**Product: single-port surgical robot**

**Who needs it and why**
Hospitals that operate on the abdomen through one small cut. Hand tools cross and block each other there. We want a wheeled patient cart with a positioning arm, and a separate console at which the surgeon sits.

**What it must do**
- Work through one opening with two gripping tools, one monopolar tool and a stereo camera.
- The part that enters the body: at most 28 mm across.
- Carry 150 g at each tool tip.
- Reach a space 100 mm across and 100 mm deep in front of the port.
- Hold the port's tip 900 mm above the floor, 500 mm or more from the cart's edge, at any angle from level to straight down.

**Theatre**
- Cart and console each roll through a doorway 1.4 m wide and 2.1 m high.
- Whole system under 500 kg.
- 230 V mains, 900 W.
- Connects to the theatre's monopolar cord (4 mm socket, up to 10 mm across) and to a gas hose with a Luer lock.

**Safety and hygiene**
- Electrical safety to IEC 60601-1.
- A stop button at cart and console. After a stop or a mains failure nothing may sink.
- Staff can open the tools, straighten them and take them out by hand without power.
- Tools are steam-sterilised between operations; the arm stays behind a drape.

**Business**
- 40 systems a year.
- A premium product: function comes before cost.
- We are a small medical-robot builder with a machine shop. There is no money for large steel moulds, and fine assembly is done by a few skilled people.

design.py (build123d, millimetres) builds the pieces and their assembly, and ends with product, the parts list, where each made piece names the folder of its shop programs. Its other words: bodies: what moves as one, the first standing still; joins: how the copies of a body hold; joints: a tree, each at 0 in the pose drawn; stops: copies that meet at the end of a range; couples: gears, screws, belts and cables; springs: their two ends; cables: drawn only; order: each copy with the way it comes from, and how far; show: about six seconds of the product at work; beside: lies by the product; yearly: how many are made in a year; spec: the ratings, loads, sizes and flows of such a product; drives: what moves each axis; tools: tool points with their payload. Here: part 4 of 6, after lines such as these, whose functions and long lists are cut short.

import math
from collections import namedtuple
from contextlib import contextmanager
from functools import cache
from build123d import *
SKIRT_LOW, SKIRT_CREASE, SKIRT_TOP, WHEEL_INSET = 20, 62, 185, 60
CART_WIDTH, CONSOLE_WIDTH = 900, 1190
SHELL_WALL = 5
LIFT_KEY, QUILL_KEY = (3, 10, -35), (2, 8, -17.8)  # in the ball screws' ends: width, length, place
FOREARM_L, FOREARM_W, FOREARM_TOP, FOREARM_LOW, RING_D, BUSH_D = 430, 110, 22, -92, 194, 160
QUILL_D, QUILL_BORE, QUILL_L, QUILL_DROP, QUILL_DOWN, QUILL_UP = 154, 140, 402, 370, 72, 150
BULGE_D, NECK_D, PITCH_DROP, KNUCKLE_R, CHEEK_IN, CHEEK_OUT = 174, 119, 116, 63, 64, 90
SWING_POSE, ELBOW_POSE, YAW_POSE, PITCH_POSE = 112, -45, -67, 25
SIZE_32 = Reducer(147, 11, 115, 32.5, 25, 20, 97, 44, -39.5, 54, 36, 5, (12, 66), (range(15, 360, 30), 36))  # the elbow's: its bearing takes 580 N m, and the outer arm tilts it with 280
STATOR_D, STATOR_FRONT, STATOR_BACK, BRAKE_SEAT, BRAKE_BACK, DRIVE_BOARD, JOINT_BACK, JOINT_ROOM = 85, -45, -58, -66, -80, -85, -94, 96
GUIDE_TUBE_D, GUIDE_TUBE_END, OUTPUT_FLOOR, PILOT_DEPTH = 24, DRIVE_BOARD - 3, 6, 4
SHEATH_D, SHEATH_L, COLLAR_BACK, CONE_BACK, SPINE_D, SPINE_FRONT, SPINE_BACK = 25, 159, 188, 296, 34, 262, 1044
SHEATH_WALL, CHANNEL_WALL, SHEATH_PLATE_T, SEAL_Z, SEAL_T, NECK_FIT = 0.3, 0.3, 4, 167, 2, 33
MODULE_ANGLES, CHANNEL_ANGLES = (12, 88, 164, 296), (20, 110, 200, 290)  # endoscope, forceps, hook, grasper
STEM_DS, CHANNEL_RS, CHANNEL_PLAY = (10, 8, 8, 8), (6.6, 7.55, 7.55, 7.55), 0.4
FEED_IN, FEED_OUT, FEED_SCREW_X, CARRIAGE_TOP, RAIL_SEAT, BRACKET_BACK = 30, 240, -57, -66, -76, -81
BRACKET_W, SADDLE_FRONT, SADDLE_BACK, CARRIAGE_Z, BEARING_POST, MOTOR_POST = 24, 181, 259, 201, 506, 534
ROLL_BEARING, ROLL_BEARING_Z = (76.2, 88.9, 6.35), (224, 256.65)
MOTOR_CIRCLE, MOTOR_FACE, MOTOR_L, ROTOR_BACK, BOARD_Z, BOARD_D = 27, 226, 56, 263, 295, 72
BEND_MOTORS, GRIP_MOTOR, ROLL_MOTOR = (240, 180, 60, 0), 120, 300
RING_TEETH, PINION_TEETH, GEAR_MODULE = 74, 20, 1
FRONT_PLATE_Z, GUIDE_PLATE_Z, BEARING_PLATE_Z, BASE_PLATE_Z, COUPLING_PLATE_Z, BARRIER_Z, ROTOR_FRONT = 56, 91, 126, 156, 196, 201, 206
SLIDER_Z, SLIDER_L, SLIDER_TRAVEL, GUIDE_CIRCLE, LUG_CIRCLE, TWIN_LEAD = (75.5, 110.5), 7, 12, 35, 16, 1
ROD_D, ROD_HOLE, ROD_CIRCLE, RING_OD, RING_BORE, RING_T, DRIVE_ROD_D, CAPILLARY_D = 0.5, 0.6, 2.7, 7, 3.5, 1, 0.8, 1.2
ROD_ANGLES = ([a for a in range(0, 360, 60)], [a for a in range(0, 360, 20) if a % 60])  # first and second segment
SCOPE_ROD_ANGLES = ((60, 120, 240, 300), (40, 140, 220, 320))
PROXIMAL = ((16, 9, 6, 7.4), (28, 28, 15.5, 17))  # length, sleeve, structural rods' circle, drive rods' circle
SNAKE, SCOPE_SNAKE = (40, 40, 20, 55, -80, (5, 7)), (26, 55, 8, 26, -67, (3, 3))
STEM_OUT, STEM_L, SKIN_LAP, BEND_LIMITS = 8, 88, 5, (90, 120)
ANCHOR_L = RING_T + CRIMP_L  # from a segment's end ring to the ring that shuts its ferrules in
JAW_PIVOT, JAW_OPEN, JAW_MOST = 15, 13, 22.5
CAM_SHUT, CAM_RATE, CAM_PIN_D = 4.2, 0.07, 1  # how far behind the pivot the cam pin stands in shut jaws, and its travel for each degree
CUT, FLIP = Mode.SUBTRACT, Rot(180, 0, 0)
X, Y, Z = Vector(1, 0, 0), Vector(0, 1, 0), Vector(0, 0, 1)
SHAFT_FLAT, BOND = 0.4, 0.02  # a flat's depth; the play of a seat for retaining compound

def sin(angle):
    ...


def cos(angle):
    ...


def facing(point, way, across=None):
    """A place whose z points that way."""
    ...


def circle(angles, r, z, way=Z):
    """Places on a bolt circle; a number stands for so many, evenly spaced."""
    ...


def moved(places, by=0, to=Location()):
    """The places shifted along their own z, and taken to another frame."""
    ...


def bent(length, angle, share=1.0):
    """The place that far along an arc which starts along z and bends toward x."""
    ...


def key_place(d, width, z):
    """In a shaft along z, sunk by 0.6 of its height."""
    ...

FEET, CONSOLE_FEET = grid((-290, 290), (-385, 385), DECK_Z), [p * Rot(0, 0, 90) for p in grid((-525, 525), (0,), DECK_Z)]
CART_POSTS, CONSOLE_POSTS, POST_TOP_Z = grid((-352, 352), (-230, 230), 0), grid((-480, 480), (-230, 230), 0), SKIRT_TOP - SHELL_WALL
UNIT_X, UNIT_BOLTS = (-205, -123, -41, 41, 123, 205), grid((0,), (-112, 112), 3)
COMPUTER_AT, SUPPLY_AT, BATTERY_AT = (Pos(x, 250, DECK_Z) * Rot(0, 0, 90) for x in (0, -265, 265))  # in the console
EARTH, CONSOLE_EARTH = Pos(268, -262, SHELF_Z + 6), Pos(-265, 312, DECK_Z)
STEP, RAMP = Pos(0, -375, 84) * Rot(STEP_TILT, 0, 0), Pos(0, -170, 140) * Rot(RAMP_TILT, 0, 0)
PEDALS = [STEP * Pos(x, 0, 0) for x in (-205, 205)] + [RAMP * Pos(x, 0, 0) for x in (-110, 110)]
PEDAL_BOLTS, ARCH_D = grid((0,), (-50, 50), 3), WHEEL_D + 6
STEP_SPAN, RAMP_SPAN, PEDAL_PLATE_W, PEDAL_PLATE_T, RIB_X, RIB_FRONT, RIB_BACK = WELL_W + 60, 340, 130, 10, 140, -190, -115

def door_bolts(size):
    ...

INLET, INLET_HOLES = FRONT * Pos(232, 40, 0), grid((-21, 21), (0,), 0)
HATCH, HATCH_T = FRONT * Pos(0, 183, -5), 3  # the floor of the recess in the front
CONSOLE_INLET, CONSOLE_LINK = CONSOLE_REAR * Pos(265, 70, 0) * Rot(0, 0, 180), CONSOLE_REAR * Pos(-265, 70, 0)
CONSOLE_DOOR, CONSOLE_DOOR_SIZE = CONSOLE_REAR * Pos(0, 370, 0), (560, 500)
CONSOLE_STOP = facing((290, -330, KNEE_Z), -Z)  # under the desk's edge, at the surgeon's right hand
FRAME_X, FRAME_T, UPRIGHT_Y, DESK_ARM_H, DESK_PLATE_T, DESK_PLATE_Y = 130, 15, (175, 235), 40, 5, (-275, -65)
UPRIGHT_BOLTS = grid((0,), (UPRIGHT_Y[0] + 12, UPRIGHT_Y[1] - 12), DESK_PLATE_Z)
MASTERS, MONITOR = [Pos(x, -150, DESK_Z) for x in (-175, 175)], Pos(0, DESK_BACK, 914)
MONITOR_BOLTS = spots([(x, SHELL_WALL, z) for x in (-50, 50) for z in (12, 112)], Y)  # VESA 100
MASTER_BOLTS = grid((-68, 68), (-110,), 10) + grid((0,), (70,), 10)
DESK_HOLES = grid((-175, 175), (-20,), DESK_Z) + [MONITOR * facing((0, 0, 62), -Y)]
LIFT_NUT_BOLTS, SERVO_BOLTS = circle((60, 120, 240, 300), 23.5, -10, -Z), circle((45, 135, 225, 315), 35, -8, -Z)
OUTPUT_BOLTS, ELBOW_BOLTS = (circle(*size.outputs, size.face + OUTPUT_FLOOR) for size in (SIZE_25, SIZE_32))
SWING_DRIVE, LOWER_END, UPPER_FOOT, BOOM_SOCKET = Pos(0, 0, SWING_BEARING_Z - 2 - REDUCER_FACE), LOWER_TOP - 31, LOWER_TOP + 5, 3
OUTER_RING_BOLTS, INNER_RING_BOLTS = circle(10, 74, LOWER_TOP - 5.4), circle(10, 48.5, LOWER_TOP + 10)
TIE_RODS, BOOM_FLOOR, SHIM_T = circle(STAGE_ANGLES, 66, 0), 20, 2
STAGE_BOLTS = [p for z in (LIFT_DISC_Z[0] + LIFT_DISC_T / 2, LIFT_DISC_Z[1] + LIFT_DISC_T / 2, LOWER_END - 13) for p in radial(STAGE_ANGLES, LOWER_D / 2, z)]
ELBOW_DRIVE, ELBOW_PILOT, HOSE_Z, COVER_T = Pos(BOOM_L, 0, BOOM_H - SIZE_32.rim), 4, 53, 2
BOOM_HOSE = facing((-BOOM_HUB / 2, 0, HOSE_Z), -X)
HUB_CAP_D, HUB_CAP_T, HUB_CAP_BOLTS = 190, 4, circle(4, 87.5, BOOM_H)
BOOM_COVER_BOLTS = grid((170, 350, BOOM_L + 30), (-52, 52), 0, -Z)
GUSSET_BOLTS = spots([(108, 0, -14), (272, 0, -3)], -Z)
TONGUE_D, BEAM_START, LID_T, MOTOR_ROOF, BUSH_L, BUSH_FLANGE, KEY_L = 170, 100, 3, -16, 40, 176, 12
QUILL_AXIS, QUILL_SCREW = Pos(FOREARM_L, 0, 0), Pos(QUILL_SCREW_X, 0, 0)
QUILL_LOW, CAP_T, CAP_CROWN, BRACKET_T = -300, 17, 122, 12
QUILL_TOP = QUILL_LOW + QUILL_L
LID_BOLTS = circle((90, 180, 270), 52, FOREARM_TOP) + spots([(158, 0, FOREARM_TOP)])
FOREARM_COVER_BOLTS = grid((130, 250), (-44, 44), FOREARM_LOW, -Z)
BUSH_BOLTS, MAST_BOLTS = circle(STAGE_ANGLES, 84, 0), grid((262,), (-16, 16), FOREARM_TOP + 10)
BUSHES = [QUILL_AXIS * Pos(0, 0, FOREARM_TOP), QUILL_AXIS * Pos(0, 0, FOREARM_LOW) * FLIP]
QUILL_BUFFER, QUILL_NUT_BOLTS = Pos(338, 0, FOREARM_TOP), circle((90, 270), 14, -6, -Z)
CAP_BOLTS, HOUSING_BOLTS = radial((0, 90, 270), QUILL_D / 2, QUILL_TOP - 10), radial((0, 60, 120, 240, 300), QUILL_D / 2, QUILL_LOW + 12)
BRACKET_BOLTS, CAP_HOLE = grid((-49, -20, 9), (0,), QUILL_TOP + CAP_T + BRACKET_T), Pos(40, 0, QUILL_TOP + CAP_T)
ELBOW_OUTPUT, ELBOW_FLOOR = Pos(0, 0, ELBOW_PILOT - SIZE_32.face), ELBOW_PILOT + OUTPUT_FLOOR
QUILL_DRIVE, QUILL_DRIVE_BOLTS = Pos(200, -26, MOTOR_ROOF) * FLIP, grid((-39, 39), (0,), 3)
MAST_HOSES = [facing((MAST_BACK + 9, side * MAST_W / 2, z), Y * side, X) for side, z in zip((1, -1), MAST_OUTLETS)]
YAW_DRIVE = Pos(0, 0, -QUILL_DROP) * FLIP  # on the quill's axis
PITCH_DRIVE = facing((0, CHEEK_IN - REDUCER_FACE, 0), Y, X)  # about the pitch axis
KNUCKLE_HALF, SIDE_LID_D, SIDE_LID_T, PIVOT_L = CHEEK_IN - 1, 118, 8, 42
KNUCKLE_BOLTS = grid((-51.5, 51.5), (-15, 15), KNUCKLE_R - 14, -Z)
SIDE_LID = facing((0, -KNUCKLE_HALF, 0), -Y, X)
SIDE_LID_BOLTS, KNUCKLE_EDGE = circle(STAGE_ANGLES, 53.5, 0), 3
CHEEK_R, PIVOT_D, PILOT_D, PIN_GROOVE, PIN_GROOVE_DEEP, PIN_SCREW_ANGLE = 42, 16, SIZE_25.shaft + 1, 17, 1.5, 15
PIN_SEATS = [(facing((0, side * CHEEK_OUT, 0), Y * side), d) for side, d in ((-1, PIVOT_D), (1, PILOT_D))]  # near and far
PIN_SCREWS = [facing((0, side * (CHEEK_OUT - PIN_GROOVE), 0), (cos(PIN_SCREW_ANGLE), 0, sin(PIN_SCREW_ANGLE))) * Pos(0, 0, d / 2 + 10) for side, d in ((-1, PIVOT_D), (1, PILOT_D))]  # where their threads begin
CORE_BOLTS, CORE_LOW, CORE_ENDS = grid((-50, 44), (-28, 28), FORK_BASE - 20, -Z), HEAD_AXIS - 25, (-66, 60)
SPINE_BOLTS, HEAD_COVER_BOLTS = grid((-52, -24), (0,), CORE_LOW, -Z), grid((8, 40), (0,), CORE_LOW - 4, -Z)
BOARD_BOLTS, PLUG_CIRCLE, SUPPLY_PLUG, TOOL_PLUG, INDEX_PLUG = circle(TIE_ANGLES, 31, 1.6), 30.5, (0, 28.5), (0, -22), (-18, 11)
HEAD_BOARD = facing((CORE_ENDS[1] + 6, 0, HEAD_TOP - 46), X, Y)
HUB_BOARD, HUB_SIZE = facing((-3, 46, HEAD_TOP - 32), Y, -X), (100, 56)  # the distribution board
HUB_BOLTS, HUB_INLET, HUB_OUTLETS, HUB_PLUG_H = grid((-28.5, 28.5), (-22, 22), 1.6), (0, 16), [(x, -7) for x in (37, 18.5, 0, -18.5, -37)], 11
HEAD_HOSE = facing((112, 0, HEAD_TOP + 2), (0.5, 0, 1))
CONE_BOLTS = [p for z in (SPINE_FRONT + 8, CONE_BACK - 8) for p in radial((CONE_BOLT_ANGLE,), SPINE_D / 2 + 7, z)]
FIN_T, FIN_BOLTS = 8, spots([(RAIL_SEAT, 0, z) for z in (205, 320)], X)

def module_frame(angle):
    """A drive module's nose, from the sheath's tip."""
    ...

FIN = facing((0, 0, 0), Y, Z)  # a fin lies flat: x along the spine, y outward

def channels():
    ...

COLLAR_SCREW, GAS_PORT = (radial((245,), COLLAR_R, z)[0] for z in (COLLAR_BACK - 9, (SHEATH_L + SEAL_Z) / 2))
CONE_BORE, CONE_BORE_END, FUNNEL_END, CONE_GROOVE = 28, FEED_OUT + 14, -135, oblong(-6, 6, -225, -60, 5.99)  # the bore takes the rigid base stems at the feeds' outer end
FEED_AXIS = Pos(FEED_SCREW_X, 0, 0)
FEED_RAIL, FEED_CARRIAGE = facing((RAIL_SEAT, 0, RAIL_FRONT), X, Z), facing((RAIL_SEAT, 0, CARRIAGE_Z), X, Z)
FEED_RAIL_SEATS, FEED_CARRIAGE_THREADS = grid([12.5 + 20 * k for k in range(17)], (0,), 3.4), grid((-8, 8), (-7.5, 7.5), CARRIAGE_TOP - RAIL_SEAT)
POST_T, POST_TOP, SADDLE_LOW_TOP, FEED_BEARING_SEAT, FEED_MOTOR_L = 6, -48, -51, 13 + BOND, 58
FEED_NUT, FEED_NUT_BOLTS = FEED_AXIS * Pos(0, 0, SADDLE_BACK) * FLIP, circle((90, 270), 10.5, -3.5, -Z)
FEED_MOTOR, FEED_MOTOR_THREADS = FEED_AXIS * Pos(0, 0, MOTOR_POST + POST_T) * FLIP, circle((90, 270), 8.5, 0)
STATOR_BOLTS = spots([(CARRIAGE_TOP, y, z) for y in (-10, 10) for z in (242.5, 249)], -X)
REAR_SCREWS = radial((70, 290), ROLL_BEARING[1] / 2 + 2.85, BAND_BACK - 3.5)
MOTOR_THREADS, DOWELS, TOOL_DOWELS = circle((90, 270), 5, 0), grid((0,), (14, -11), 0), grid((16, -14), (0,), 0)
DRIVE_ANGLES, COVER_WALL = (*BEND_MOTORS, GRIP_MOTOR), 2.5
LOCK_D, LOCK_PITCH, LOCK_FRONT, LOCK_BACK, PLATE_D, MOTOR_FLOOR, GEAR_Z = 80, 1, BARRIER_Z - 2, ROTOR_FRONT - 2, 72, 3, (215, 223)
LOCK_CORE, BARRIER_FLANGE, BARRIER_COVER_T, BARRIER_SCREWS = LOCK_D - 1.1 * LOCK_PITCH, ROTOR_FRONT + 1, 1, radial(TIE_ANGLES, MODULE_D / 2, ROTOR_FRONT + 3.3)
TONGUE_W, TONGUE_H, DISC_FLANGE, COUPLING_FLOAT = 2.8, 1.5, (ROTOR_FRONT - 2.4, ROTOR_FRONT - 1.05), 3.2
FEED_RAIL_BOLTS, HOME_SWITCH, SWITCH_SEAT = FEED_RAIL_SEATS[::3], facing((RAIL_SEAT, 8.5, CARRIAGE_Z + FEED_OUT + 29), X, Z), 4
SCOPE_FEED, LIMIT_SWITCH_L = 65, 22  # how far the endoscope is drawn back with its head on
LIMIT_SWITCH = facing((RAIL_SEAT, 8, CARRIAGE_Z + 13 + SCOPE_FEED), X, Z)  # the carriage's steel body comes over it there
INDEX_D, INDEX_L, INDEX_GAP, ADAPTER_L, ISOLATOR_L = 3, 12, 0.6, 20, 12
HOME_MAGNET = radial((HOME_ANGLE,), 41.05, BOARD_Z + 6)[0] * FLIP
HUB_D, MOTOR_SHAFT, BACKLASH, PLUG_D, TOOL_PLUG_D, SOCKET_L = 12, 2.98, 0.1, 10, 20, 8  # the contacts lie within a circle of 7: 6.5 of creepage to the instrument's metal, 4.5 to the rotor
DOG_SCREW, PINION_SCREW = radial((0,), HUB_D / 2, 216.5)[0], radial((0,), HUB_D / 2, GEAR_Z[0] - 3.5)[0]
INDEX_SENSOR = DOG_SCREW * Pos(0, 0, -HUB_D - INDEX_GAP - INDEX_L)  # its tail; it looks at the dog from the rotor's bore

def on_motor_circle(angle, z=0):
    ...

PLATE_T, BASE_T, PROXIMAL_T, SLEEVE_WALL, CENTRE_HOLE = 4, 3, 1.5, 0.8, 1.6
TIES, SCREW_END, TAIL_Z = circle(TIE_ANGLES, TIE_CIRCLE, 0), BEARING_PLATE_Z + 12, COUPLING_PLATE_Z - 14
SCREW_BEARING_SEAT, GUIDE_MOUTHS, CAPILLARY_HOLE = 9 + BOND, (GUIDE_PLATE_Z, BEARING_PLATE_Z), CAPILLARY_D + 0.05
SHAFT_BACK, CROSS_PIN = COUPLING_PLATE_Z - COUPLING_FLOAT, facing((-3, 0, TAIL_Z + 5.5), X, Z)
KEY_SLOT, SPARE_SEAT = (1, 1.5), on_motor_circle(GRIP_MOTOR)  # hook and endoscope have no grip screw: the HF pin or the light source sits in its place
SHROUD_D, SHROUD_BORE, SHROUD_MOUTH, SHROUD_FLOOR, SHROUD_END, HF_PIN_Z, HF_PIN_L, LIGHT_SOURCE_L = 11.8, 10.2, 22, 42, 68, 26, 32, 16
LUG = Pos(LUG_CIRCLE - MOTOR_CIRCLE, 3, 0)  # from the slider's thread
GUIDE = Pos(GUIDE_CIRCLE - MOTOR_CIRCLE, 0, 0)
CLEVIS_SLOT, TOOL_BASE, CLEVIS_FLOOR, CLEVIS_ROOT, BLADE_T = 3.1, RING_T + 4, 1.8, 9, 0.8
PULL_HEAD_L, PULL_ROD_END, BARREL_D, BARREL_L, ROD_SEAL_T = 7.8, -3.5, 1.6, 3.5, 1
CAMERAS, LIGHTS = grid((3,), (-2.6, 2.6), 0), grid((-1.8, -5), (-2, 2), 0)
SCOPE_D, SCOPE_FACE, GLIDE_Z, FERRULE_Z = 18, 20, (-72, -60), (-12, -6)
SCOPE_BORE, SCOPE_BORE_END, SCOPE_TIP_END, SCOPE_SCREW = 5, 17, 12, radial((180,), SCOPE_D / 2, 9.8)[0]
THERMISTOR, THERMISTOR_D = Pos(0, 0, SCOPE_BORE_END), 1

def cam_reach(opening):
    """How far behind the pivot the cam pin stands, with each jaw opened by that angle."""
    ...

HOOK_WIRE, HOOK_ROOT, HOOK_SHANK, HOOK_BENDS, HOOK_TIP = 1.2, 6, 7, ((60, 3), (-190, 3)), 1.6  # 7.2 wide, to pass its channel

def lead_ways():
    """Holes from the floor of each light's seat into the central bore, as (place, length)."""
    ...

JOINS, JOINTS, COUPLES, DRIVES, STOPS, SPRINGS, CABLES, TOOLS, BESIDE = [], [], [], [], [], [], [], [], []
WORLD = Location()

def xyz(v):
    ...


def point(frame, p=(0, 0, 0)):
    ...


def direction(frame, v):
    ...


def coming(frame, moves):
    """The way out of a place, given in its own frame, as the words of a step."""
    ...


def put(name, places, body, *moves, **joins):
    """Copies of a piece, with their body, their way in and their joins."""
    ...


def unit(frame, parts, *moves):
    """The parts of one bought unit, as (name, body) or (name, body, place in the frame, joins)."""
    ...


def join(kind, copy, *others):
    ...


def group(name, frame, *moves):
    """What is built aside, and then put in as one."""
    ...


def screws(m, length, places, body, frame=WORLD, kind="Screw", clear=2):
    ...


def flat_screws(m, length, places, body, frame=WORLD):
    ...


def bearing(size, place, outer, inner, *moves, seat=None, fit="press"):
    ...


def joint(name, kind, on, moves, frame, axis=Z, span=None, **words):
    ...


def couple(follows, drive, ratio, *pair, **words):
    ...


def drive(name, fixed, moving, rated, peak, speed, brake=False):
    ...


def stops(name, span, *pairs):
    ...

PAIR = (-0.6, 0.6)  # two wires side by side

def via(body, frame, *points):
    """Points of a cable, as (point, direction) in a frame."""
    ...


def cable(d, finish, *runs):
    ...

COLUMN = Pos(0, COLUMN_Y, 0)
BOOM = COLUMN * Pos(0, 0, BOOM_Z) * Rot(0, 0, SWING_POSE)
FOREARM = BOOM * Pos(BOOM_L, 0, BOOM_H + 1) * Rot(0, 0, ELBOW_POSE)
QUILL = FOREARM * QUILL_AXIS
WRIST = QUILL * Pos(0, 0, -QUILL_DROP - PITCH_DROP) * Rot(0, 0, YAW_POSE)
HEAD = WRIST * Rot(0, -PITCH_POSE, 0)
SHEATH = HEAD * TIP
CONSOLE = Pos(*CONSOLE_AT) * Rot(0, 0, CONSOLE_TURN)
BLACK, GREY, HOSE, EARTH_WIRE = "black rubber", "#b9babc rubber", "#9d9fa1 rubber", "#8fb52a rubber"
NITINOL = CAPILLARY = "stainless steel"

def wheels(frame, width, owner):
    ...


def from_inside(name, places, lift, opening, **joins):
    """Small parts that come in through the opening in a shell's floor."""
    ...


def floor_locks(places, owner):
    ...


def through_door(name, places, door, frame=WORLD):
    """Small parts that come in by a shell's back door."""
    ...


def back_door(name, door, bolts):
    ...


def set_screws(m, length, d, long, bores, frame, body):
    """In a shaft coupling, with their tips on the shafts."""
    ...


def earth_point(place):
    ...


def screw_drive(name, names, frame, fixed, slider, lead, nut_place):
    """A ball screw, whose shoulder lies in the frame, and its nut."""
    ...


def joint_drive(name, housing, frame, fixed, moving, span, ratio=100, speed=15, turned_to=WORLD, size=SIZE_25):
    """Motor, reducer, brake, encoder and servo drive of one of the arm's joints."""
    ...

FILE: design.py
def output_link(name, place, frame, body, tube="Guide tube"):
    """A link with the tube and the ring by which the servo drive reads the joint's own angle."""
    with group(name.lower(), frame, Z * 130):
        link = put(name, place, body)
        guide = put(tube, frame, body, -Z * 20, glue=link)
        put("Output encoder ring", frame * Pos(0, 0, GUIDE_TUBE_END), body, -Z * 10, glue=guide)
    if tube == "Guide tube":
        screws(4, 12, OUTPUT_BOLTS, body, frame, clear=35)
    else:
        flat_screws(5, 16, ELBOW_BOLTS, body, frame)
    return link


def build_column():
    with group("swing joint", WORLD, Z * 130):
        housing = put("Swing housing", COLUMN, "stage")
        joint_drive("swing", housing, COLUMN * SWING_DRIVE, "stage", "boom", [-112, 68], turned_to=Rot(0, 0, SWING_POSE))
        turning = COLUMN * Rot(0, 0, SWING_POSE)
        unit(COLUMN, [("Swing bearing outer ring", "stage"), ("Swing bearing inner ring", "boom", Rot(0, 0, SWING_POSE))], Z * 30)
        screws(5, 25, OUTER_RING_BOLTS, "stage", COLUMN, clear=8)
        put("Swing shim", turning * SWING_DRIVE, "boom", Z * 35)
        output_link("Column foot", turning, turning * SWING_DRIVE, "boom")
        screws(5, 20, INNER_RING_BOLTS, "boom", turning, clear=10)
    flat_screws(6, 16, STAGE_BOLTS[8:], "stage", COLUMN)
    put("Tie rod", moved(TIE_RODS, UPPER_FOOT + 410, turning), "boom", Z * 30)
    put("Upper stage", turning, "boom", Z * 420)
    with group("boom", WORLD, Z * 50):
        boom = put("Boom", BOOM, "boom")
        joint_drive("elbow", boom, BOOM * ELBOW_DRIVE, "boom", "forearm", [-90 - ELBOW_POSE, 90 - ELBOW_POSE], turned_to=Rot(0, 0, ELBOW_POSE), size=SIZE_32)
        put("Boom cover", BOOM, "boom", -Z * 20)
        put("Boom connector", BOOM * BOOM_HOSE, "boom", Z * 40, glue=boom)
        screws(4, 8, BOOM_COVER_BOLTS, "boom", BOOM)
        put("Gusset", BOOM * Rot(90, 0, 0), "boom", -Y * 20)
        screws(6, 25, GUSSET_BOLTS[:1], "boom", BOOM, clear=80)
        screws(6, 16, GUSSET_BOLTS[1:], "boom", BOOM, clear=10)
    put("Nut M10", moved(TIE_RODS, BOOM_FLOOR, BOOM), "boom", Z * 110)
    put("Hub cap", BOOM, "boom", Z * 20)
    flat_screws(4, 10, HUB_CAP_BOLTS, "boom", BOOM)


def build_forearm():
    axis, span = FOREARM * QUILL_SCREW, [-QUILL_DOWN, QUILL_UP]
    forearm = output_link("Forearm", FOREARM, FOREARM * ELBOW_OUTPUT, "forearm", "Elbow tube")
    put("Forearm lid", FOREARM, "forearm", Z * 20)
    flat_screws(4, 10, LID_BOLTS, "forearm", FOREARM)
    for name, bush in zip(("Quill bush", "Plain bush"), moved(BUSHES, 0, FOREARM)):
        put(name, bush, "forearm", Z * 50)
        flat_screws(3, 10, BUSH_BOLTS, "forearm", bush)
    joint("quill", "slide", "forearm", "quill", QUILL, Z, span)
    rings = bearing(708, axis * Pos(0, 0, FOREARM_TOP - 7), "forearm", "quill screw", Z * 15, seat=forearm)
    nut, screw = screw_drive("quill", ("Quill nut", "Quill screw", Z * 30), axis * Pos(0, 0, FOREARM_TOP), "forearm", "quill", 2, Pos(0, 0, QUILL_TOP + CAP_T - FOREARM_TOP))
    join("press", screw, rings[1])
    put("Quill key", axis * key_place(8, QUILL_KEY[0], FOREARM_TOP + QUILL_KEY[2]), "quill screw", X * 3, -Z * 110)
    put("Quill coupling", axis * Pos(0, 0, MOTOR_ROOF + 4), "quill screw", -Z * 110)
    motor, shaft = unit(axis * Pos(0, 0, MOTOR_ROOF), [("Quill motor", "forearm"), ("Quill motor shaft", "quill screw", Pos(0, 0, -20))], -Z * 100)
    set_screws(3, 5, 19, 22, (8, 8), axis * Pos(0, 0, MOTOR_ROOF + 4), "quill screw")
    screws(5, 16, SERVO_BOLTS, "forearm", axis * Pos(0, 0, MOTOR_ROOF), clear=75)
    put("Quill drive", FOREARM * QUILL_DRIVE, "forearm", Z * 80)
    screws(3, 8, QUILL_DRIVE_BOLTS, "forearm", FOREARM * QUILL_DRIVE, clear=70)
    put("Forearm cover", FOREARM, "forearm", -Z * 20)
    screws(4, 8, FOREARM_COVER_BOLTS, "forearm", FOREARM)
    buffer = put("Buffer", FOREARM * QUILL_BUFFER, "forearm", Z * 12)
    with group("quill", WORLD, -Z * 220):
        housing = put("Yaw housing", QUILL * YAW_DRIVE, "quill")
        joint_drive("yaw", housing, QUILL * YAW_DRIVE, "quill", "wrist", [-150, 150], speed=20, turned_to=Rot(0, 0, -YAW_POSE))
        put("Quill", QUILL, "quill", Z * 40)
        flat_screws(6, 16, HOUSING_BOLTS, "quill", QUILL)
    put("Hose gland", QUILL * CAP_HOLE, "quill", Z * 20, glue=put("Quill cap", QUILL, "quill", Z * 30))
    flat_screws(6, 16, CAP_BOLTS, "quill", QUILL)
    bracket = put("Nut bracket", QUILL, "quill", Z * 200)
    screws(8, 22, BRACKET_BOLTS, "quill", QUILL)
    screws(4, 16, QUILL_NUT_BOLTS, "quill", axis * Pos(0, 0, QUILL_TOP + CAP_T))
    mast = put("Quill mast", FOREARM, "forearm", -X * 90)
    screws(6, 20, MAST_BOLTS, "forearm", FOREARM)
    for name, place in zip(("Elbow gland", "Hose gland"), MAST_HOSES):
        put(name, FOREARM * place, "forearm", Z * 20, glue=mast)
    stops("quill", span, (bracket, buffer), (nut, mast))
    drive("quill", motor, shaft, 1240, 1900, 30, True)  # 0.44 N m on a lead of 2, for 400 N of weight and 320 of friction in the bushes


def build_wrist():
    frame = WRIST * Pos(0, 0, PITCH_DROP) * FLIP
    output_link("Wrist plate", frame, frame, "wrist")
    with group("knuckle", WRIST, -Z * 30):
        knuckle = put("Knuckle", WRIST, "wrist")
        board = joint_drive("pitch", knuckle, WRIST * PITCH_DRIVE, "wrist", "head", [PITCH_POSE - 90, PITCH_POSE], 160, 10, Rot(0, 0, -PITCH_POSE))
        put("Pitch encoder", WRIST * PITCH_DRIVE * Pos(0, 0, DRIVE_BOARD - 2), "wrist", -Z * 25, glue=board)
        lid = put("Knuckle lid", WRIST * SIDE_LID, "wrist", Z * 20)
        flat_screws(4, 16, SIDE_LID_BOLTS, "wrist", WRIST * SIDE_LID)
        rings = bearing(6802, WRIST * SIDE_LID * Pos(0, 0, -5), "wrist", "head", Z * 12, seat=lid)
    screws(5, 25, KNUCKLE_BOLTS, "wrist", WRIST, clear=90)
    put("Fork", HEAD, "head", -Z * 130)
    near, far = (HEAD * place for place, d in PIN_SEATS)
    put("Fork pilot", far, "head", Z * 35)
    with group("pitch pivot", near, Z * (PIVOT_L + 8)):
        pin = put("Pivot pin", near, "head", glue=rings[1])
        put("Encoder magnet", near * Pos(0, 0, -PIVOT_L - 2.5), "head", -Z * 10, glue=pin)
    screws(4, 12, OUTPUT_BOLTS, "head", HEAD * PITCH_DRIVE, clear=22)
    screws(4, 10, moved(PIN_SCREWS, -PIN_GROOVE_DEEP), "head", HEAD, "Set screw", 30)
    put("Head spacer", HEAD, "head", -Z * 20)
    put("Head core", HEAD, "head", -Z * 20)
    screws(8, 35, CORE_BOLTS, "head", HEAD, clear=70)
    for name, place, bolts in (("Controller board", HEAD * HEAD_BOARD, BOARD_BOLTS), ("Distribution board", HEAD * HUB_BOARD, HUB_BOLTS)):
        put("Short board spacer", moved(bolts, -7.6, place), "head", Z * 12)
        put(name, place, "head", Z * 15)
        screws(3, 14, bolts, "head", place)


def build_module(k, frame):
    """Feed and roll of one instrument; gives its motors' cases, shafts and dogs."""
    slider, rotor, span, motors = f"slider {k}", f"rotor {k}", [-FEED_IN, FEED_OUT], {}
    bracket = put("Feed bracket", frame, "head", X * 30)
    flat_screws(4, 12, FIN_BOLTS, "head", frame)
    unit(frame, [("Feed rail", "head", FEED_RAIL), ("Feed carriage", slider, FEED_CARRIAGE)], X * 35)
    screws(3, 8, FEED_RAIL_BOLTS, "head", frame * FEED_RAIL, clear=6)
    put("Home switch", frame * HOME_SWITCH, "head", Z * 20)
    screws(2, 8, [Pos(0, 0, SWITCH_SEAT)], "head", frame * HOME_SWITCH)
    if k == 1:  # while the endoscope's head is plugged on, this feed homes on the limit switch and ends there, 12 before the head would meet the sheath
        put("Limit switch", frame * LIMIT_SWITCH * Pos(0, 0, 1 - LIMIT_SWITCH_L), "head", -Z * 10)
    joint(f"feed {k}", "slide", "head", slider, frame * FEED_CARRIAGE, X, span)
    with group(f"roll stator {k}", frame, -Z * 18, X * 60):
        stator = put("Roll stator", frame, slider)
        rings = [bearing("76x89", frame * Pos(0, 0, z), slider, rotor, Z * way, seat=stator, fit="glue") for z, way in zip(ROLL_BEARING_Z, (-25, 20))]
        saddle = put("Saddle", frame, slider, -X * 15)
        screws(3, 25, STATOR_BOLTS, slider, frame)
        nut, screw = screw_drive(f"feed {k}", ("Feed nut", "Feed screw", -Z * 110), frame * FEED_AXIS * Pos(0, 0, BEARING_POST + 1) * FLIP, "head", slider, 2, Pos(0, 0, BEARING_POST + 1 - SADDLE_BACK))
        screws(3, 8, FEED_NUT_BOLTS, slider, frame * FEED_NUT)
    screws(3, 18, moved(FEED_CARRIAGE_THREADS, SADDLE_LOW_TOP - CARRIAGE_TOP), slider, frame * FEED_CARRIAGE)
    with group(f"rotor {k}", frame, -Z * 85):
        revolver = put("Roll rotor", frame, rotor)
        put("Index sensor", [frame * on_motor_circle(a) * INDEX_SENSOR for a in DRIVE_ANGLES], rotor, Z * 35, glue=revolver)
        for angle in (*DRIVE_ANGLES, ROLL_MOTOR):
            idle = angle == GRIP_MOTOR and k % 2  # the modules are alike, but endoscope and hook leave the grip's motor unused: its shaft has no joint
            place, body, motor = frame * on_motor_circle(angle), rotor if idle else f"shaft {k}.{angle // 60}", "Fast gear motor 16" if angle in BEND_MOTORS else "Gear motor 16"
            case, shaft = unit(place * Pos(0, 0, MOTOR_FACE) * FLIP, [(motor, rotor), (motor + " shaft", body, Pos(0, 0, -8))], -Z * 55)
            screws(2, 5, [p * FLIP for p in moved(MOTOR_THREADS, MOTOR_FACE - MOTOR_FLOOR)], rotor, place, clear=18)
            motors[angle] = case, shaft, put("Pinion" if angle == ROLL_MOTOR else "Motor dog", place, body, -Z * 20)
            put("Set screw M3x4", place * (PINION_SCREW if angle == ROLL_MOTOR else DOG_SCREW) * Pos(0, 0, 4 + MOTOR_SHAFT / 2 - SHAFT_FLAT - HUB_D / 2), body, Z * 12)
            if not idle:
                joint(body, "hinge", rotor, body, place)
            for y in (-1.5, 1.5):  # motor and encoder
                cable(1.4, BLACK, via(rotor, place, ((0, y, MOTOR_FACE + MOTOR_L), Z), ((11, y, BOARD_Z), Z), ((8.5, y, BOARD_Z + 10), -X), ((PLUG_CIRCLE - MOTOR_CIRCLE, y, BOARD_Z + 6), -Z)))
        put("Dowel 4x12", moved(DOWELS, ROTOR_FRONT - 3.5, frame), rotor, -Z * 12, press=revolver)
        put("Contact socket", frame * Pos(0, 0, ROTOR_FRONT), rotor, -Z * 20, glue=revolver)
    join("glue", revolver, rings[0][1], rings[1][1])
    gear = put("Ring gear", frame * Rot(0, 0, ROLL_MOTOR), slider, -Z * 30, glue=stator)
    plate = put("Clamp plate", frame, rotor, Z * 25)
    isolator, length = ("Camera adapter", ADAPTER_L) if k == 1 else ("Tool isolator", ISOLATOR_L)
    put(isolator, frame * Pos(0, 0, ROTOR_BACK + 3), rotor, Z * 25, glue=plate)
    for apart in PAIR:
        tool, index = frame * Pos(apart, 0, 0), frame * Rot(0, 0, 45) * Pos(apart, 0, 0) * Rot(0, 0, -45)
        cable(1, BLACK, via(rotor, tool, ((0, -1.5, ROTOR_FRONT + SOCKET_L), Z), ((0, -1.5, ROTOR_BACK + 4), Z)))
        cable(1, BLACK, via(rotor, tool, ((0, -1.5, ROTOR_BACK + length + 2), Z), ((-2, -14, BOARD_Z - 4), -Y), ((-9, -37, BOARD_Z), Z), ((-7, -32, BOARD_Z + 12), Y), ((*TOOL_PLUG, BOARD_Z + 6), -Z)))
        splice = via(rotor, index, ((0, 1.5, MOTOR_FACE + 10), Z))
        for angle in DRIVE_ANGLES:  # the index sensors share one input, as the motors seek their marks in turn
            cable(0.6, GREY, via(rotor, frame * on_motor_circle(angle) * INDEX_SENSOR, ((apart, 0, 0), -Z)), splice)
        cable(1, GREY, splice, via(rotor, index, ((0, 1.5, ROTOR_BACK + ADAPTER_L + 2), Z), ((-14, 12, BOARD_Z - 4), (-1, 0.9, 0)), ((-27.5, 26.5, BOARD_Z), Z), ((-23, 20, BOARD_Z + 13), (0.6, -1, 0)), ((*INDEX_PLUG, BOARD_Z + 6), -Z)))
    put("Long board spacer", moved(BOARD_BOLTS, ROTOR_BACK + 1.4, frame), rotor, Z * 25)
    put("Controller board", frame * Pos(0, 0, BOARD_Z), rotor, Z * 15)
    screws(3, 40, BOARD_BOLTS, rotor, frame * Pos(0, 0, BOARD_Z))
    with group(f"rear cover {k}", frame, Z * 55):
        put("Home magnet", frame * HOME_MAGNET, slider, coming(frame, [direction(HOME_MAGNET, Z * 10), -Z * 45]), glue=put("Rear cover", frame, slider))
    screws(3, 3, REAR_SCREWS, slider, frame, "Set screw")
    thrust = bearing(686, frame * FEED_AXIS * Pos(0, 0, BEARING_POST + 1), "head", f"feed {k} screw", Z * 40, seat=bracket, fit="glue")
    join("press", screw, thrust[1])
    put("Thrust spacer", frame * FEED_AXIS * Pos(0, 0, BEARING_POST + POST_T), f"feed {k} screw", Z * 35)
    coupling = frame * FEED_AXIS * Pos(0, 0, BEARING_POST + POST_T + 3) * Rot(0, 0, -90)
    put("Feed coupling", coupling, f"feed {k} screw", Z * 32)
    motor, shaft = unit(frame * FEED_MOTOR, [("Gear motor 22", "head"), ("Gear motor 22 shaft", f"feed {k} screw", Pos(0, 0, -8))], -Z * 22)
    set_screws(3, 3, 12, 16, (5, 4), coupling, f"feed {k} screw")
    put("Screw M2x8", moved(FEED_MOTOR_THREADS, POST_T, frame * FEED_MOTOR), "head", Z * 9, X * 25)
    stops(f"feed {k}", span, (saddle, bracket), (nut, bracket))
    drive(f"feed {k}", motor, shaft, 80, 160, 30, True)  # 30 mN m on a lead of 2; without the brake the module would sink
    joint(f"roll {k}", "hinge", slider, rotor, frame * Pos(0, 0, MOTOR_FACE), Z, [-180, 180])
    couple(f"shaft {k}.{ROLL_MOTOR // 60}", f"roll {k}", -RING_TEETH / PINION_TEETH, motors[ROLL_MOTOR][2], gear, planet=True)
    drive(f"roll {k}", *motors[ROLL_MOTOR][:2], 0.6, 1, 90)  # 0.18 N m through 20 : 74
    with group(f"sterile adapter {k}", frame, -Z * 15):
        adapter = put("Barrier plate", frame, rotor)
        for angle in DRIVE_ANGLES[:4 if k % 2 else 5]:
            put("Barrier coupling", frame * on_motor_circle(angle), f"shaft {k}.{angle // 60}", -Z * 12)
        if k % 2:  # no tool's coupling presses on the fifth disc: its flange lies on the cover
            idle, span = f"idle disc {k}", [0, DISC_FLANGE[0] - BARRIER_Z - BARRIER_COVER_T]
            disc = put("Barrier coupling", frame * on_motor_circle(GRIP_MOTOR, -span[1]), idle, -Z * 12)
        cover = put("Barrier cover", frame, rotor, -Z * 10, glue=adapter)
        if k % 2:
            stops(joint(idle, "slide", rotor, idle, frame * on_motor_circle(GRIP_MOTOR, BARRIER_Z + 1), Z, span), span, (disc, cover), (disc, adapter))
        put("Contact bridge", frame * Pos(0, 0, BARRIER_Z), rotor, -Z * 10, glue=adapter)
    screws(3, 10, BARRIER_SCREWS, rotor, frame, "Set screw")
    return motors


def ring_places(frame, length, bend, count, thick):
    """Spacer rings and the end ring along a bent segment."""
    return [frame * bent(length, bend, (n + 1) / (count + 1)) * Pos(0, 0, -thick / 2) for n in range(count)] + [frame * bent(length, bend)]


def through_rings(places, bodies, angle, r, thick, way=Z):
    return [p for place, body in zip(places, bodies) for p in via(body, place, ((r * cos(angle), r * sin(angle), thick / 2), way))]


def segment_joints(name, base, middle, end, frame, length, bend, skin, limit=None):
    return (joint(f"{name} across", "hinge", base, middle, frame * bent(length, bend, 0.25), X, limit and [-limit, limit], flexes=skin),
            joint(f"{name} bend", "hinge", middle, end, frame * bent(length, bend, 0.5), Y, limit and [-limit - bend, limit - bend], flexes=skin))


def proximal_bends(snake):
    """The proximal segments bend the other way, by the ratio of the rods' circles."""
    return [-snake[1] * ROD_CIRCLE / PROXIMAL[0][2], -(snake[1] + snake[4]) * ROD_CIRCLE / PROXIMAL[1][2]]

# Every rod is pushed as well as pulled, so it runs in a stainless capillary wherever no rings guide it. Each capillary is bonded at both ends, in guide plate or bearing plate and in the base plate,
# so that it takes its rod's force along its length and keeps its bends. Rods, capillaries, the sliders' crimp sleeves and all but the end of the flexible stem (a notched stainless tube in a jacket,
# bonded into the stem tube) are drawn as cables, and the ferrules that are crimped on both sides of the proximal end rings are left off
def build_transmission(k, frame, snake, gripping, rod_angles):
    """The instrument's housing and what is in it; gives its proximal segments, and a gripper's slider and screw."""
    rotor, scope, bends, root = f"rotor {k}", "Scope " * (k == 1), proximal_bends(snake), frame * Pos(0, 0, BASE_PLATE_Z + BASE_T)
    angles, segments, sliders, twins, tubes = DRIVE_ANGLES[:4 + gripping], [], {}, {}, {}
    shaft = lambda angle: f"shaft {k}.{angle // 60}"
    rods = [(n, hinge, rod_angle) for n in (0, 1) for hinge, rod_angle in enumerate(((270, 180), (90, 0))[n])]  # segment, hinge, the rear slider's rod

    def put_slider(index, side):
        """Each is screwed on from its own end of the screw."""
        angle, (n, hinge, rod_angle), body = angles[index], rods[index % 4], f"nut {k}.{index + 1}.{side + 1}"
        shift = (1 - 2 * side) * math.radians(bends[n]) * PROXIMAL[n][3] * cos(rod_angle) * (angle != GRIP_MOTOR)
        at = frame * on_motor_circle(angle, SLIDER_Z[side] + shift)
        joint(body, "slide", rotor, body, at)
        at *= FLIP if side else WORLD
        sliders[angle, side] = put("Left-hand slider" if side and angle != GRIP_MOTOR else "Right-hand slider", at, body, -Z * 45), body, at

    with group(f"instrument {k}", frame, -Z * 15, X * 110):
        coupling_plate = put("Coupling plate", frame, rotor)
        put("Tool plug", frame * Pos(0, 0, COUPLING_PLATE_Z), rotor, Z * 10, glue=coupling_plate)
        put("Dowel 4x8", moved(TOOL_DOWELS, COUPLING_PLATE_Z, frame), rotor, Z * 10, press=coupling_plate)
        put("Locking ring", frame, rotor, -Z * 20)
        put("Instrument tie rod", [p * FLIP for p in moved(TIES, BARRIER_Z - 150.5, frame)], rotor, Z * 12)
        put("Rear sleeve", moved(TIES, BASE_PLATE_Z + BASE_T, frame), rotor, -Z * 150)
        with group(f"proximal segments {k}", frame, -Z * 145):
            base = put("Base plate", frame, rotor)
            for n, name in enumerate(("Inner", "Outer")):
                middle, end = f"proximal {k}.{n + 1}", f"proximal end {k}.{n + 1}"
                sleeve = put(f"{scope}{name.lower() if scope else name} sleeve", root, middle, Z * 35)
                places = ring_places(root, PROXIMAL[n][0], bends[n], 2, PROXIMAL_T)
                rings = [put(f"{name} ring", place, body, {"along": sleeve}, glue=sleeve) for place, body in zip(places, (middle, middle, end))]
                segments.append((segment_joints(middle, rotor, middle, end, root, PROXIMAL[n][0], bends[n], sleeve), places, (middle, middle, end), rings[1:]))
        put("Middle sleeve", moved(TIES, BEARING_PLATE_Z + PLATE_T, frame), rotor, -Z * 110)
        with group(f"screw frame {k}", frame, -Z * 140):
            plate = put("Bearing plate", frame, rotor)
            for index, angle in enumerate(angles):
                place = frame * on_motor_circle(angle)
                rings = bearing(684, place * Pos(0, 0, BEARING_PLATE_Z), rotor, shaft(angle), Z * 8, seat=plate, fit="glue")
                with group(f"screw {k}.{index + 1}", frame, -Z * 20):
                    twins[angle] = put("Grip screw" if angle == GRIP_MOTOR else "Twin screw", place, shaft(angle))
                    put_slider(index, 1)
                join("glue", twins[angle], rings[1])
                tubes[angle] = put("Drive shaft", place, shaft(angle), Z * 15, press=twins[angle])
        for angle in angles:
            place, span = frame * on_motor_circle(angle), [-COUPLING_FLOAT, 0]
            body = joint(f"coupling {k}.{angle // 60}", "slide", shaft(angle), f"coupling {k}.{angle // 60}", place * Pos(0, 0, TAIL_Z), Z, span)
            spring = put("Coupling spring", place * Pos(0, 0, SCREW_END), shaft(angle), Z * 70)
            coupling = put("Male coupling", place, body, Z * 22)
            stops(body, span, (coupling, tubes[angle]), (put("Spring pin", place * CROSS_PIN, body, Z * 8, press=coupling), tubes[angle]))
            SPRINGS.append({"copy": spring, "from": [shaft(angle), xyz(point(place, Z * SCREW_END))], "to": [body, xyz(point(place, Z * TAIL_Z))]})
        put("Front sleeve", moved(TIES, GUIDE_PLATE_Z + PLATE_T, frame), rotor, -Z * 80)
        put("Guide plate", frame, rotor, -Z * 50)
        for index in range(len(BEND_MOTORS)):
            put_slider(index, 0)
        put("Dowel 3x70", [frame * on_motor_circle(a, FRONT_PLATE_Z + 2) * GUIDE for a in angles], rotor, -Z * 75, press=plate)
        put("Front sleeve", moved(TIES, FRONT_PLATE_Z + PLATE_T, frame), rotor, -Z * 45)
        front = put("Front plate", frame, rotor, -Z * 15)
        for angle in angles:
            rings = bearing(684, frame * on_motor_circle(angle, FRONT_PLATE_Z), rotor, shaft(angle), -Z * 8, seat=front, fit="glue")
            join("glue", twins[angle], rings[1])
        put("Nut M4", [p * FLIP for p in moved(TIES, FRONT_PLATE_Z, frame)], rotor, Z * 10)
        put("Scope stem tube" if scope else "Stem tube", frame, rotor, -Z * 10, press=front)
        if k == 1:
            put("Light source", frame * SPARE_SEAT * Pos(0, 0, FRONT_PLATE_Z), rotor, -Z * 20, glue=front)
        if k == 3:
            unit(frame * SPARE_SEAT, [("HF shroud", rotor, WORLD, {"glue": front}), ("HF pin", rotor, Pos(0, 0, HF_PIN_Z))], -Z * 25)
        put("Housing", frame, rotor, -Z * 205, glue=(base, front))
    for angle, (n, hinge, rod_angle) in zip(BEND_MOTORS, rods):
        hinges, places, bodies, rings = segments[n]
        r = PROXIMAL[n][3]
        for side in (0, 1):
            copy, body, at = sliders[angle, side]
            a = rod_angle + 180 * (1 - side)
            lug = point(frame.inverse() * at * LUG)
            guided = via(rotor, frame, *(((lug.X, lug.Y, GUIDE_MOUTHS[side] + z), Z) for z in (0, PLATE_T)), *(((r * cos(a), r * sin(a), BASE_PLATE_Z + z), Z) for z in (0, BASE_T)))
            crimped = via(body, at * LUG, *(((0, 0, z * (1 - 2 * side)), Z * (1 - 2 * side)) for z in (-SLIDER_L / 2, SLIDER_L / 2)))
            cable(CAPILLARY_D, CAPILLARY, guided)
            cable(CAPILLARY_D, CAPILLARY, crimped)
            cable(DRIVE_ROD_D, NITINOL, crimped, guided, through_rings(places, bodies, a, r, PROXIMAL_T))
        front_slider, rear_slider = sliders[angle, 0], sliders[angle, 1]
        couple(front_slider[1], hinges[hinge], math.radians(r) * (cos(rod_angle) if hinge else -sin(rod_angle)), cable=True)
        couple(shaft(angle), front_slider[1], -360 / TWIN_LEAD, twins[angle], front_slider[0])
        couple(rear_slider[1], shaft(angle), TWIN_LEAD / 360, rear_slider[0], twins[angle], left=True)
    return segments, sliders.get((GRIP_MOTOR, 1)), twins.get(GRIP_MOTOR)


def build_snake(k, frame, snake, rod_angles):
    """The two distal segments and the tool; gives their hinges, the rings' places and bodies, and a gripper's pull head."""
    scope, body, start, segments, places, bodies = "Scope " * (k == 1), f"stem {k}", frame * Pos(0, 0, STEM_OUT), [], [], []
    named = lambda name: scope + name.lower() if scope else name
    base = put(named("Base stem"), frame, body)
    put("Spacer ring", start * Pos(0, 0, -RING_T), body, Z * 8, weld=base)
    put(named("Stem end"), frame, body, -Z * 10, glue=base)
    put(named("Glide ring"), frame, f"glide {k}", {"in_place": "opened"})
    for n, (length, bend) in enumerate((snake[:2], snake[3:5])):
        middle, end, new = f"segment {k}.{n + 1}", f"link {k}" if n == 0 else f"tool {k}", [start * Pos(0, 0, -RING_T), *ring_places(start, length, bend, snake[5][n], RING_T)]
        anchor, ferrules = new[-1] * Pos(0, 0, ANCHOR_L), moved(circle([-a for a in rod_angles[n]], ROD_CIRCLE, RING_T), 0, new[-1])
        skin = put(named(("First skin", "Second skin")[n]), start, middle, Z * 20)
        put("Spacer ring", new[1:-1], middle, {"in_place": "threaded"}, glue=skin)
        with group(end, new[-1], Z * 20):  # laser-welded before it goes into the skin
            first = put("Spacer ring", new[-1], end, glue=skin)
            for some in (ferrules[::2], ferrules[1::2]):
                put("Ferrule", some, end, Z * 8, weld=first)
            last = put("Spacer ring", anchor, end, Z * 8, weld=put("Anchor sleeve", new[-1], end, Z * 8, weld=first, glue=skin))
            if n == 0:
                parts = 1 if scope else 2
                pitch = (snake[2] - ANCHOR_L - RING_T) / parts
                for part in range(parts):
                    link = put("Scope link" if scope else "Rigid link", anchor * Pos(0, 0, part * pitch), end, Z * 8, weld=last)
                    last = put("Spacer ring", anchor * Pos(0, 0, (part + 1) * pitch), end, Z * 8, weld=link)
            else:
                gripper = build_tool(k, anchor, last, skin)
        segments.append((segment_joints(middle, body, middle, end, start, length, bend, skin, BEND_LIMITS[n]), len(places) + len(new) + 1))
        places, bodies = places + new + [anchor], bodies + [body] + [middle] * snake[5][n] + [end, end]
        body, start = end, new[-1] * Pos(0, 0, snake[2])
    return segments, places, bodies, gripper


def build_camera(frame):
    body = "tool 1"
    with group("camera head", frame, Z * 12):
        head = put("Camera head", frame, body)
        put("Thermistor", frame * THERMISTOR, body, -Z * 15, glue=head)
        put("Camera socket", frame * Pos(0, 0, SCOPE_TIP_END), body, -Z * 10, glue=head)
        put("Camera", moved(CAMERAS, SCOPE_FACE, frame), body, Z * 10, glue=head)
        put("Light", moved(LIGHTS, SCOPE_FACE, frame), body, Z * 5, glue=head)
    screws(2, 6, moved([SCOPE_SCREW], -0.4), body, frame, "Set screw")
    on_socket = lambda x, y: via(body, frame, ((x, y, SCOPE_TIP_END + 1), -Z))
    for x, finish in ((-0.16, BLACK), (0.16, "red rubber")):  # the cameras' seats open into the bore
        for camera in CAMERAS:
            cable(0.3, finish, via(body, frame, (camera.position.normalized() * 2 + Z * (15.3 + x), -camera.position)), on_socket(0.5 + x, camera.position.Y / 5))
        cable(0.3, finish, via(body, frame * THERMISTOR, ((x, 0, 0), -Z)), on_socket(x, 0))
    for place, length in lead_ways():  # the fibres divide among the four windows
        cable(0.6, "white plastic", via(body, frame * place, ((0, 0, 0), -Z), ((0, 0, 0.8 - length), -Z)), on_socket(-1, place.position.Y / 3))


def build_tool(k, frame, last, skin):
    """Gives the body and the place of a gripper's pull head."""
    body = f"tool {k}"
    if k == 1:
        put("Camera plug", frame * Pos(0, 0, SCOPE_TIP_END - 4), body, Z * 10, glue=put("Scope tip", frame, body, Z * 10, weld=last, glue=skin))
    elif k == 3:
        base = put("Hook base", frame, body, Z * 10, glue=(last, skin))
        head = put("Hook", frame, body, Z * 15, glue=put("Hook insulator", frame * Pos(0, 0, -ANCHOR_L), body, Z * 20, glue=base))
    else:
        head, pivot = put("Clevis", frame, body, Z * 10, weld=last, glue=skin), frame * Pos(0, 0, JAW_PIVOT)
        put("Rod seal", frame * Pos(0, 0, CLEVIS_FLOOR), body, Z * 18, glue=head)
        pin, pull = pivot * Pos(0, 0, -cam_reach(JAW_OPEN)), f"pull {k}"
        with group(f"jaws {k}", frame, Z * 15):
            cam_pin = put("Dowel 1x3", pin * facing((0, -1.5, 0), Y), pull, Z * 4, weld=put("Pull head", pin, pull))
            jaws = [put("Forceps jaw" if k == 2 else "Grasper jaw", pivot * Rot(0, 0, 180 * (n - 1)) * Rot(0, JAW_OPEN, 0), f"jaw {k}.{n}", Y * 5) for n in (1, 2)]
        put("Dowel 1.5x5", pivot * facing((0, -2.5, 0), Y), body, Z * 8, weld=head)
        joint(f"grip {k}", "hinge", body, f"jaw {k}.1", pivot, Y, [-JAW_OPEN, JAW_MOST - JAW_OPEN])
        couple(joint(pull, "slide", body, pull, pin), f"grip {k}", CAM_RATE, cam_pin, jaws[0])
        couple(joint(f"jaw {k}.2", "hinge", body, f"jaw {k}.2", pivot, Y), pull, -1 / CAM_RATE, jaws[1], cam_pin)
    if k > 1:
        TOOLS.append({"on": head, "at": xyz(point(frame, (0, 0, JAW_PIVOT + 8))), "payload_kg": 0.15})
    return (pull, pin) if k % 2 == 0 else None


def build_instrument(k, frame, channel, motors):
    snake, d, rod_angles, rotor, stem_body = SCOPE_SNAKE if k == 1 else SNAKE, STEM_DS[k - 1], SCOPE_ROD_ANGLES if k == 1 else ROD_ANGLES, f"rotor {k}", f"stem {k}"
    proximal, grip_slider, grip_screw = build_transmission(k, frame, snake, k % 2 == 0, rod_angles)
    tip = channel * FLIP
    with group(f"snake arm {k}", tip, Z * (STEM_L + 5)):
        segments, places, bodies, gripper = build_snake(k, tip, snake, rod_angles)
    if k == 1:
        build_camera(places[-1])
    couple(joint(f"glide {k}", "slide", "head", f"glide {k}", channel), f"feed {k}", 1, cable=True)
    couple(joint(stem_body, "hinge", f"glide {k}", stem_body, channel * Pos(0, 0, -GLIDE_Z[1])), f"roll {k}", 1, cable=True)

    def in_stem(x, y, end=FRONT_PLATE_Z + PLATE_T):
        """From the base stem through sheath and cone into the housing."""
        return (via(stem_body, channel, ((x, y, STEM_L - STEM_OUT), Z)) + via("head", channel, ((x, y, SEAL_Z + SEAL_T), Z)) + via("head", frame, ((x, y, FUNNEL_END), Z), ((x, y, -80), Z))
                + via(rotor, frame, ((x, y, -6), Z), ((x, y, end), Z)))

    to_spare_seat = lambda z: via(rotor, frame * SPARE_SEAT, ((-MOTOR_CIRCLE, 0, z), Z), ((-MOTOR_CIRCLE / 2, 0, z + MOTOR_CIRCLE / 2), X), ((0, 0, z), -Z))
    stem_way, liner_end = in_stem(0, 0, 12), via("head", frame, ((0, 0, -92), Z))
    stem_way[-2][0] = f"slider {k}"
    stem_way[1:1] = via(f"glide {k}", channel, ((0, 0, STEM_L), Z))
    cable(d, "#1d1d1f rubber", stem_way[:3])
    cable(d, "#1d1d1f rubber", liner_end, stem_way[4:])
    cable(d + 0.9, "white plastic", stem_way[2:4], liner_end)
    for n, ((hinges, count), (follows, rings, ring_bodies, ring_names)) in enumerate(zip(segments, proximal)):
        r = PROXIMAL[n][2]
        for a in rod_angles[n]:
            x, y = cos(a), sin(a)
            guided = in_stem(x * ROD_CIRCLE, y * ROD_CIRCLE, GUIDE_PLATE_Z + PLATE_T) + via(rotor, frame, ((r * x, r * y, BASE_PLATE_Z), Z))
            cable(ROD_D + 0.3, CAPILLARY, via(stem_body, channel, ((x * ROD_CIRCLE, y * ROD_CIRCLE, RING_T - STEM_OUT), Z)), guided)
            cable(ROD_D, NITINOL, through_rings(places[:count], bodies, -a, ROD_CIRCLE, RING_T, -Z)[::-1], guided, via(rotor, frame, ((r * x, r * y, BASE_PLATE_Z + BASE_T), Z)), through_rings(rings, ring_bodies, a, r, PROXIMAL_T))
        for hinge, sign in enumerate((1, -1)):
            couple(follows[hinge], hinges[hinge], sign * ROD_CIRCLE / r, cable=True)  # the outer segment also follows the first bend and the stem's, 11.7 of slider travel in all
            drive(hinges[hinge], *motors[BEND_MOTORS[2 * n + hinge]][:2], 0.3, 0.4, 90)  # takes 75 of the motor's 80 mN m, and 310 of its 380 turns a minute
    core = through_rings(places, bodies, 0, 0, RING_T, -Z)[::-1] + stem_way[:-1] + in_stem(0, 0)[-1:]
    if gripper:
        (pull, pin), (copy, body, at) = gripper, grip_slider
        lug = point(frame.inverse() * at * LUG)
        mouth, crimped = via(rotor, frame, *(((lug.X, lug.Y, GUIDE_PLATE_Z + z), Z) for z in (0, PLATE_T))), via(body, at * LUG, ((0, 0, SLIDER_L / 2), -Z), ((0, 0, -SLIDER_L / 2), -Z))
        cable(CAPILLARY_D, CAPILLARY, in_stem(0, 0), mouth)
        cable(CAPILLARY_D, CAPILLARY, crimped)
        cable(DRIVE_ROD_D + 0.8, CAPILLARY, core[:len(places) + 1])  # a close-wound coil takes the rod's pull through the snake, so that gripping doesn't bend it
        cable(DRIVE_ROD_D, NITINOL, via(pull, pin, ((0, 0, PULL_ROD_END), -Z)), core, mouth, crimped)
        couple(body, pull, -1, cable=True)
        couple(f"shaft {k}.{GRIP_MOTOR // 60}", body, -360 / TWIN_LEAD, grip_screw, copy)
        drive(f"grip {k}", *motors[GRIP_MOTOR][:2], 0.15, 0.2, 30)  # at each jaw: 75 N in the rod, 47 of the motor's 180 mN m before the slots' friction
    elif k == 3:  # from the hook to the pin for the generator's cord
        cable(1, "#2b5fb0 rubber", via(f"tool {k}", places[-1], ((0, 0, HOOK_ROOT), -Z)), core[1:], to_spare_seat(SHROUD_END), via(rotor, frame * SPARE_SEAT, ((0, 0, HF_PIN_Z + HF_PIN_L), -Z)))
    else:  # from the camera's plug: the lead to the tool's plug, the fibres to the light source, and round both a copper braid that is soldered in the tip and spreads the cameras' heat along the snake
        plug, source = via(f"tool {k}", places[-1], ((0, 0, SCOPE_TIP_END - 4), -Z)), FRONT_PLATE_Z + LIGHT_SOURCE_L
        cable(1.6, BLACK, plug, core, via(rotor, frame, ((0, 0, BASE_PLATE_Z + BASE_T), Z), ((0, 0, COUPLING_PLATE_Z), Z)))
        cable(1.2, "white plastic", plug, core, to_spare_seat(source))
        cable(3.2, "copper", plug, core[:len(places) + 1])
        for apart in PAIR:  # the LED's wires run beside the lead
            cable(0.6, BLACK, via(rotor, frame * SPARE_SEAT * Pos(0, 2 * apart, 0), ((-3, 0, source), Z), ((-MOTOR_CIRCLE / 2, 0, source + 8), -X), *(((-MOTOR_CIRCLE, 0, z), Z) for z in (GUIDE_PLATE_Z, BASE_PLATE_Z + BASE_T, COUPLING_PLATE_Z))))


def build_sheath():
    with group("sheath", SHEATH, -Z * 40):
        with group("brazed sheath", SHEATH):
            front = put("Sheath plate", SHEATH, "head")
            tubes = [put("Channel tube" if k else "Scope channel tube", place, "head", Z * 10, braze=front) for k, place in enumerate(moved(channels(), 0, SHEATH))]
            sheath = put("Sheath", SHEATH, "head", Z * SHEATH_L, braze=front)
            put("Sheath plate", SHEATH * Pos(0, 0, SHEATH_L - SHEATH_PLATE_T), "head", Z * 10, braze=(sheath, *tubes))
            collar = put("Sheath collar", SHEATH, "head", Z * 20, braze=sheath)
        with group("sheath seal", SHEATH, Z * 35):
            seal = put("Sheath seal", SHEATH, "head", glue=collar)  # with silicone adhesive
            for k, place in enumerate(moved(channels(), 0, SHEATH)):
                put("Duckbill" if k else "Scope duckbill", place, "head", -Z * 10, glue=seal)
        put("Stopcock", SHEATH * GAS_PORT, "head", Z * 12)
    put("Thumb screw", SHEATH * COLLAR_SCREW, "head", Z * 12)


def build_head():
    frames = [SHEATH * module_frame(angle) for angle in MODULE_ANGLES]
    with group("head", SHEATH, -Z * 130):
        spine = put("Spine", SHEATH, "head")
        put("Fin", [SHEATH * Rot(0, 0, angle) * FIN for angle in MODULE_ANGLES], "head", Y * 20, weld=spine)
        modules = [build_module(k, frame) for k, frame in enumerate(frames, 1)]
        put("Guide cone", SHEATH, "head", -Z * 40)
        screws(5, 12, CONE_BOLTS, "head", SHEATH, clear=20)
        build_sheath()
    screws(6, 16, SPINE_BOLTS, "head", HEAD, clear=30)
    with group("head cover", HEAD, -Z * 95):
        put("Head connector", HEAD * HEAD_HOSE, "head", Z * 30, glue=put("Head cover", HEAD, "head"))
    screws(4, 12, HEAD_COVER_BOLTS, "head", HEAD, clear=25)
    for k, (frame, channel, module) in enumerate(zip(frames, moved(channels(), 0, SHEATH), modules), 1):
        build_instrument(k, frame, channel, module)


def build_console():
    with group("console", CONSOLE, -X * 200):
        chassis, sides = put("Console chassis", CONSOLE, "cart"), [CONSOLE * Pos(x, 0, 0) for x in (-FRAME_X, FRAME_X)]
        BESIDE.append(chassis)
        put("Console post", moved(CONSOLE_POSTS, 0, CONSOLE), "cart", Z * 20, weld=chassis)
        put("Desk upright", sides, "cart", Z * 20, weld=chassis)
        put("Step plate", CONSOLE * STEP * Pos(0, 0, -SHELL_WALL), "cart", Z * 40, weld=chassis)
        ribs = put("Ramp rib", [CONSOLE * facing((x, 0, 0), X, Y) for x in (-RIB_X, RIB_X)], "cart", Y * 20, weld=chassis)
        put("Ramp plate", CONSOLE * RAMP * Pos(0, 0, -SHELL_WALL), "cart", Z * 20, weld=ribs)
        floor_locks(moved(CONSOLE_FEET, 0, CONSOLE), "console")
        earth_point(CONSOLE * CONSOLE_EARTH)
        wheels(CONSOLE, CONSOLE_WIDTH, "console")
        put("Computer", CONSOLE * COMPUTER_AT, "cart", Z * 20)
        put("Supply 24 V", CONSOLE * SUPPLY_AT, "cart", Z * 20)
        put("Console battery", CONSOLE * BATTERY_AT, "cart", Z * 20)
        screws(4, 12, moved(UNIT_BOLTS, 0, COMPUTER_AT) + moved(UNIT_BOLTS, 0, SUPPLY_AT) + moved(UNIT_BOLTS, 0, BATTERY_AT), "cart", CONSOLE)
        screws(8, 30, moved(CONSOLE_POSTS[::2], POST_TOP_Z + 15), "cart", CONSOLE, "Set screw")  # the front posts' studs locate skirt and shell
        put("Console skirt", CONSOLE, "cart", Z * 720)
        for pedal in moved(PEDALS, 0, CONSOLE):
            unit(pedal, [("Pedal", "cart"), ("Pedal pad", "cart")], Z * 15)
            screws(5, 16, PEDAL_BOLTS, "cart", pedal)
        with group("console shell", CONSOLE, Z * 560):
            shell = put("Console shell", CONSOLE, "cart")
            for name, place in (("Mains inlet", CONSOLE_INLET), ("Link socket", CONSOLE_LINK), ("Stop button", CONSOLE_STOP)):
                put(name, CONSOLE * place, "cart", Z * 45)
            from_inside("Panel nut M22", [p * FLIP for p in moved([*moved(INLET_HOLES, 0, CONSOLE_INLET), CONSOLE_LINK], -SHELL_WALL, CONSOLE)], 60, point(CONSOLE, (0, 270, 0)))
            put("Panel nut M22", CONSOLE * CONSOLE_STOP * Pos(0, 0, -SHELL_WALL) * FLIP, "cart", coming(CONSOLE, [Z * 45, -X * 80, Y * 720]))
            put("Insert M4x5", moved(door_bolts(CONSOLE_DOOR_SIZE), -HATCH_T, CONSOLE * CONSOLE_DOOR), "cart", Z * 12, press=shell)
        through_door("Large washer M8", moved(CONSOLE_POSTS[1::2], SKIRT_TOP + SHELL_WALL, CONSOLE), CONSOLE * CONSOLE_DOOR, CONSOLE)
        through_door("Screw M8x25", moved(CONSOLE_POSTS[1::2], SKIRT_TOP + SHELL_WALL + 2, CONSOLE), CONSOLE * CONSOLE_DOOR, CONSOLE)
        with group("desk frame", CONSOLE, Y * 700):
            put("Desk arm", sides, "cart", -Z * 20, weld=put("Desk plate", CONSOLE, "cart"))
        for side in sides:
            put("Screw M8x55", moved(UPRIGHT_BOLTS, 0, side), "cart", coming(CONSOLE, [Z * 57, X * 25, -Z * 120, Y * 200]))
        unit(CONSOLE * MONITOR, [("Monitor", "cart"), ("Monitor glass", "cart")], Z * 200)
        screws(4, 12, MONITOR_BOLTS, "cart", CONSOLE * MONITOR, clear=130)
        put("Desk grommet", moved(DESK_HOLES[:2], 0, CONSOLE), "cart", Z * 12, press=shell)
        for master in moved(MASTERS, 0, CONSOLE):
            put("Master", master, "cart", Z * 50)
            screws(5, 20, MASTER_BOLTS, "cart", master)
        back_door("Console door", CONSOLE * CONSOLE_DOOR, door_bolts(CONSOLE_DOOR_SIZE))
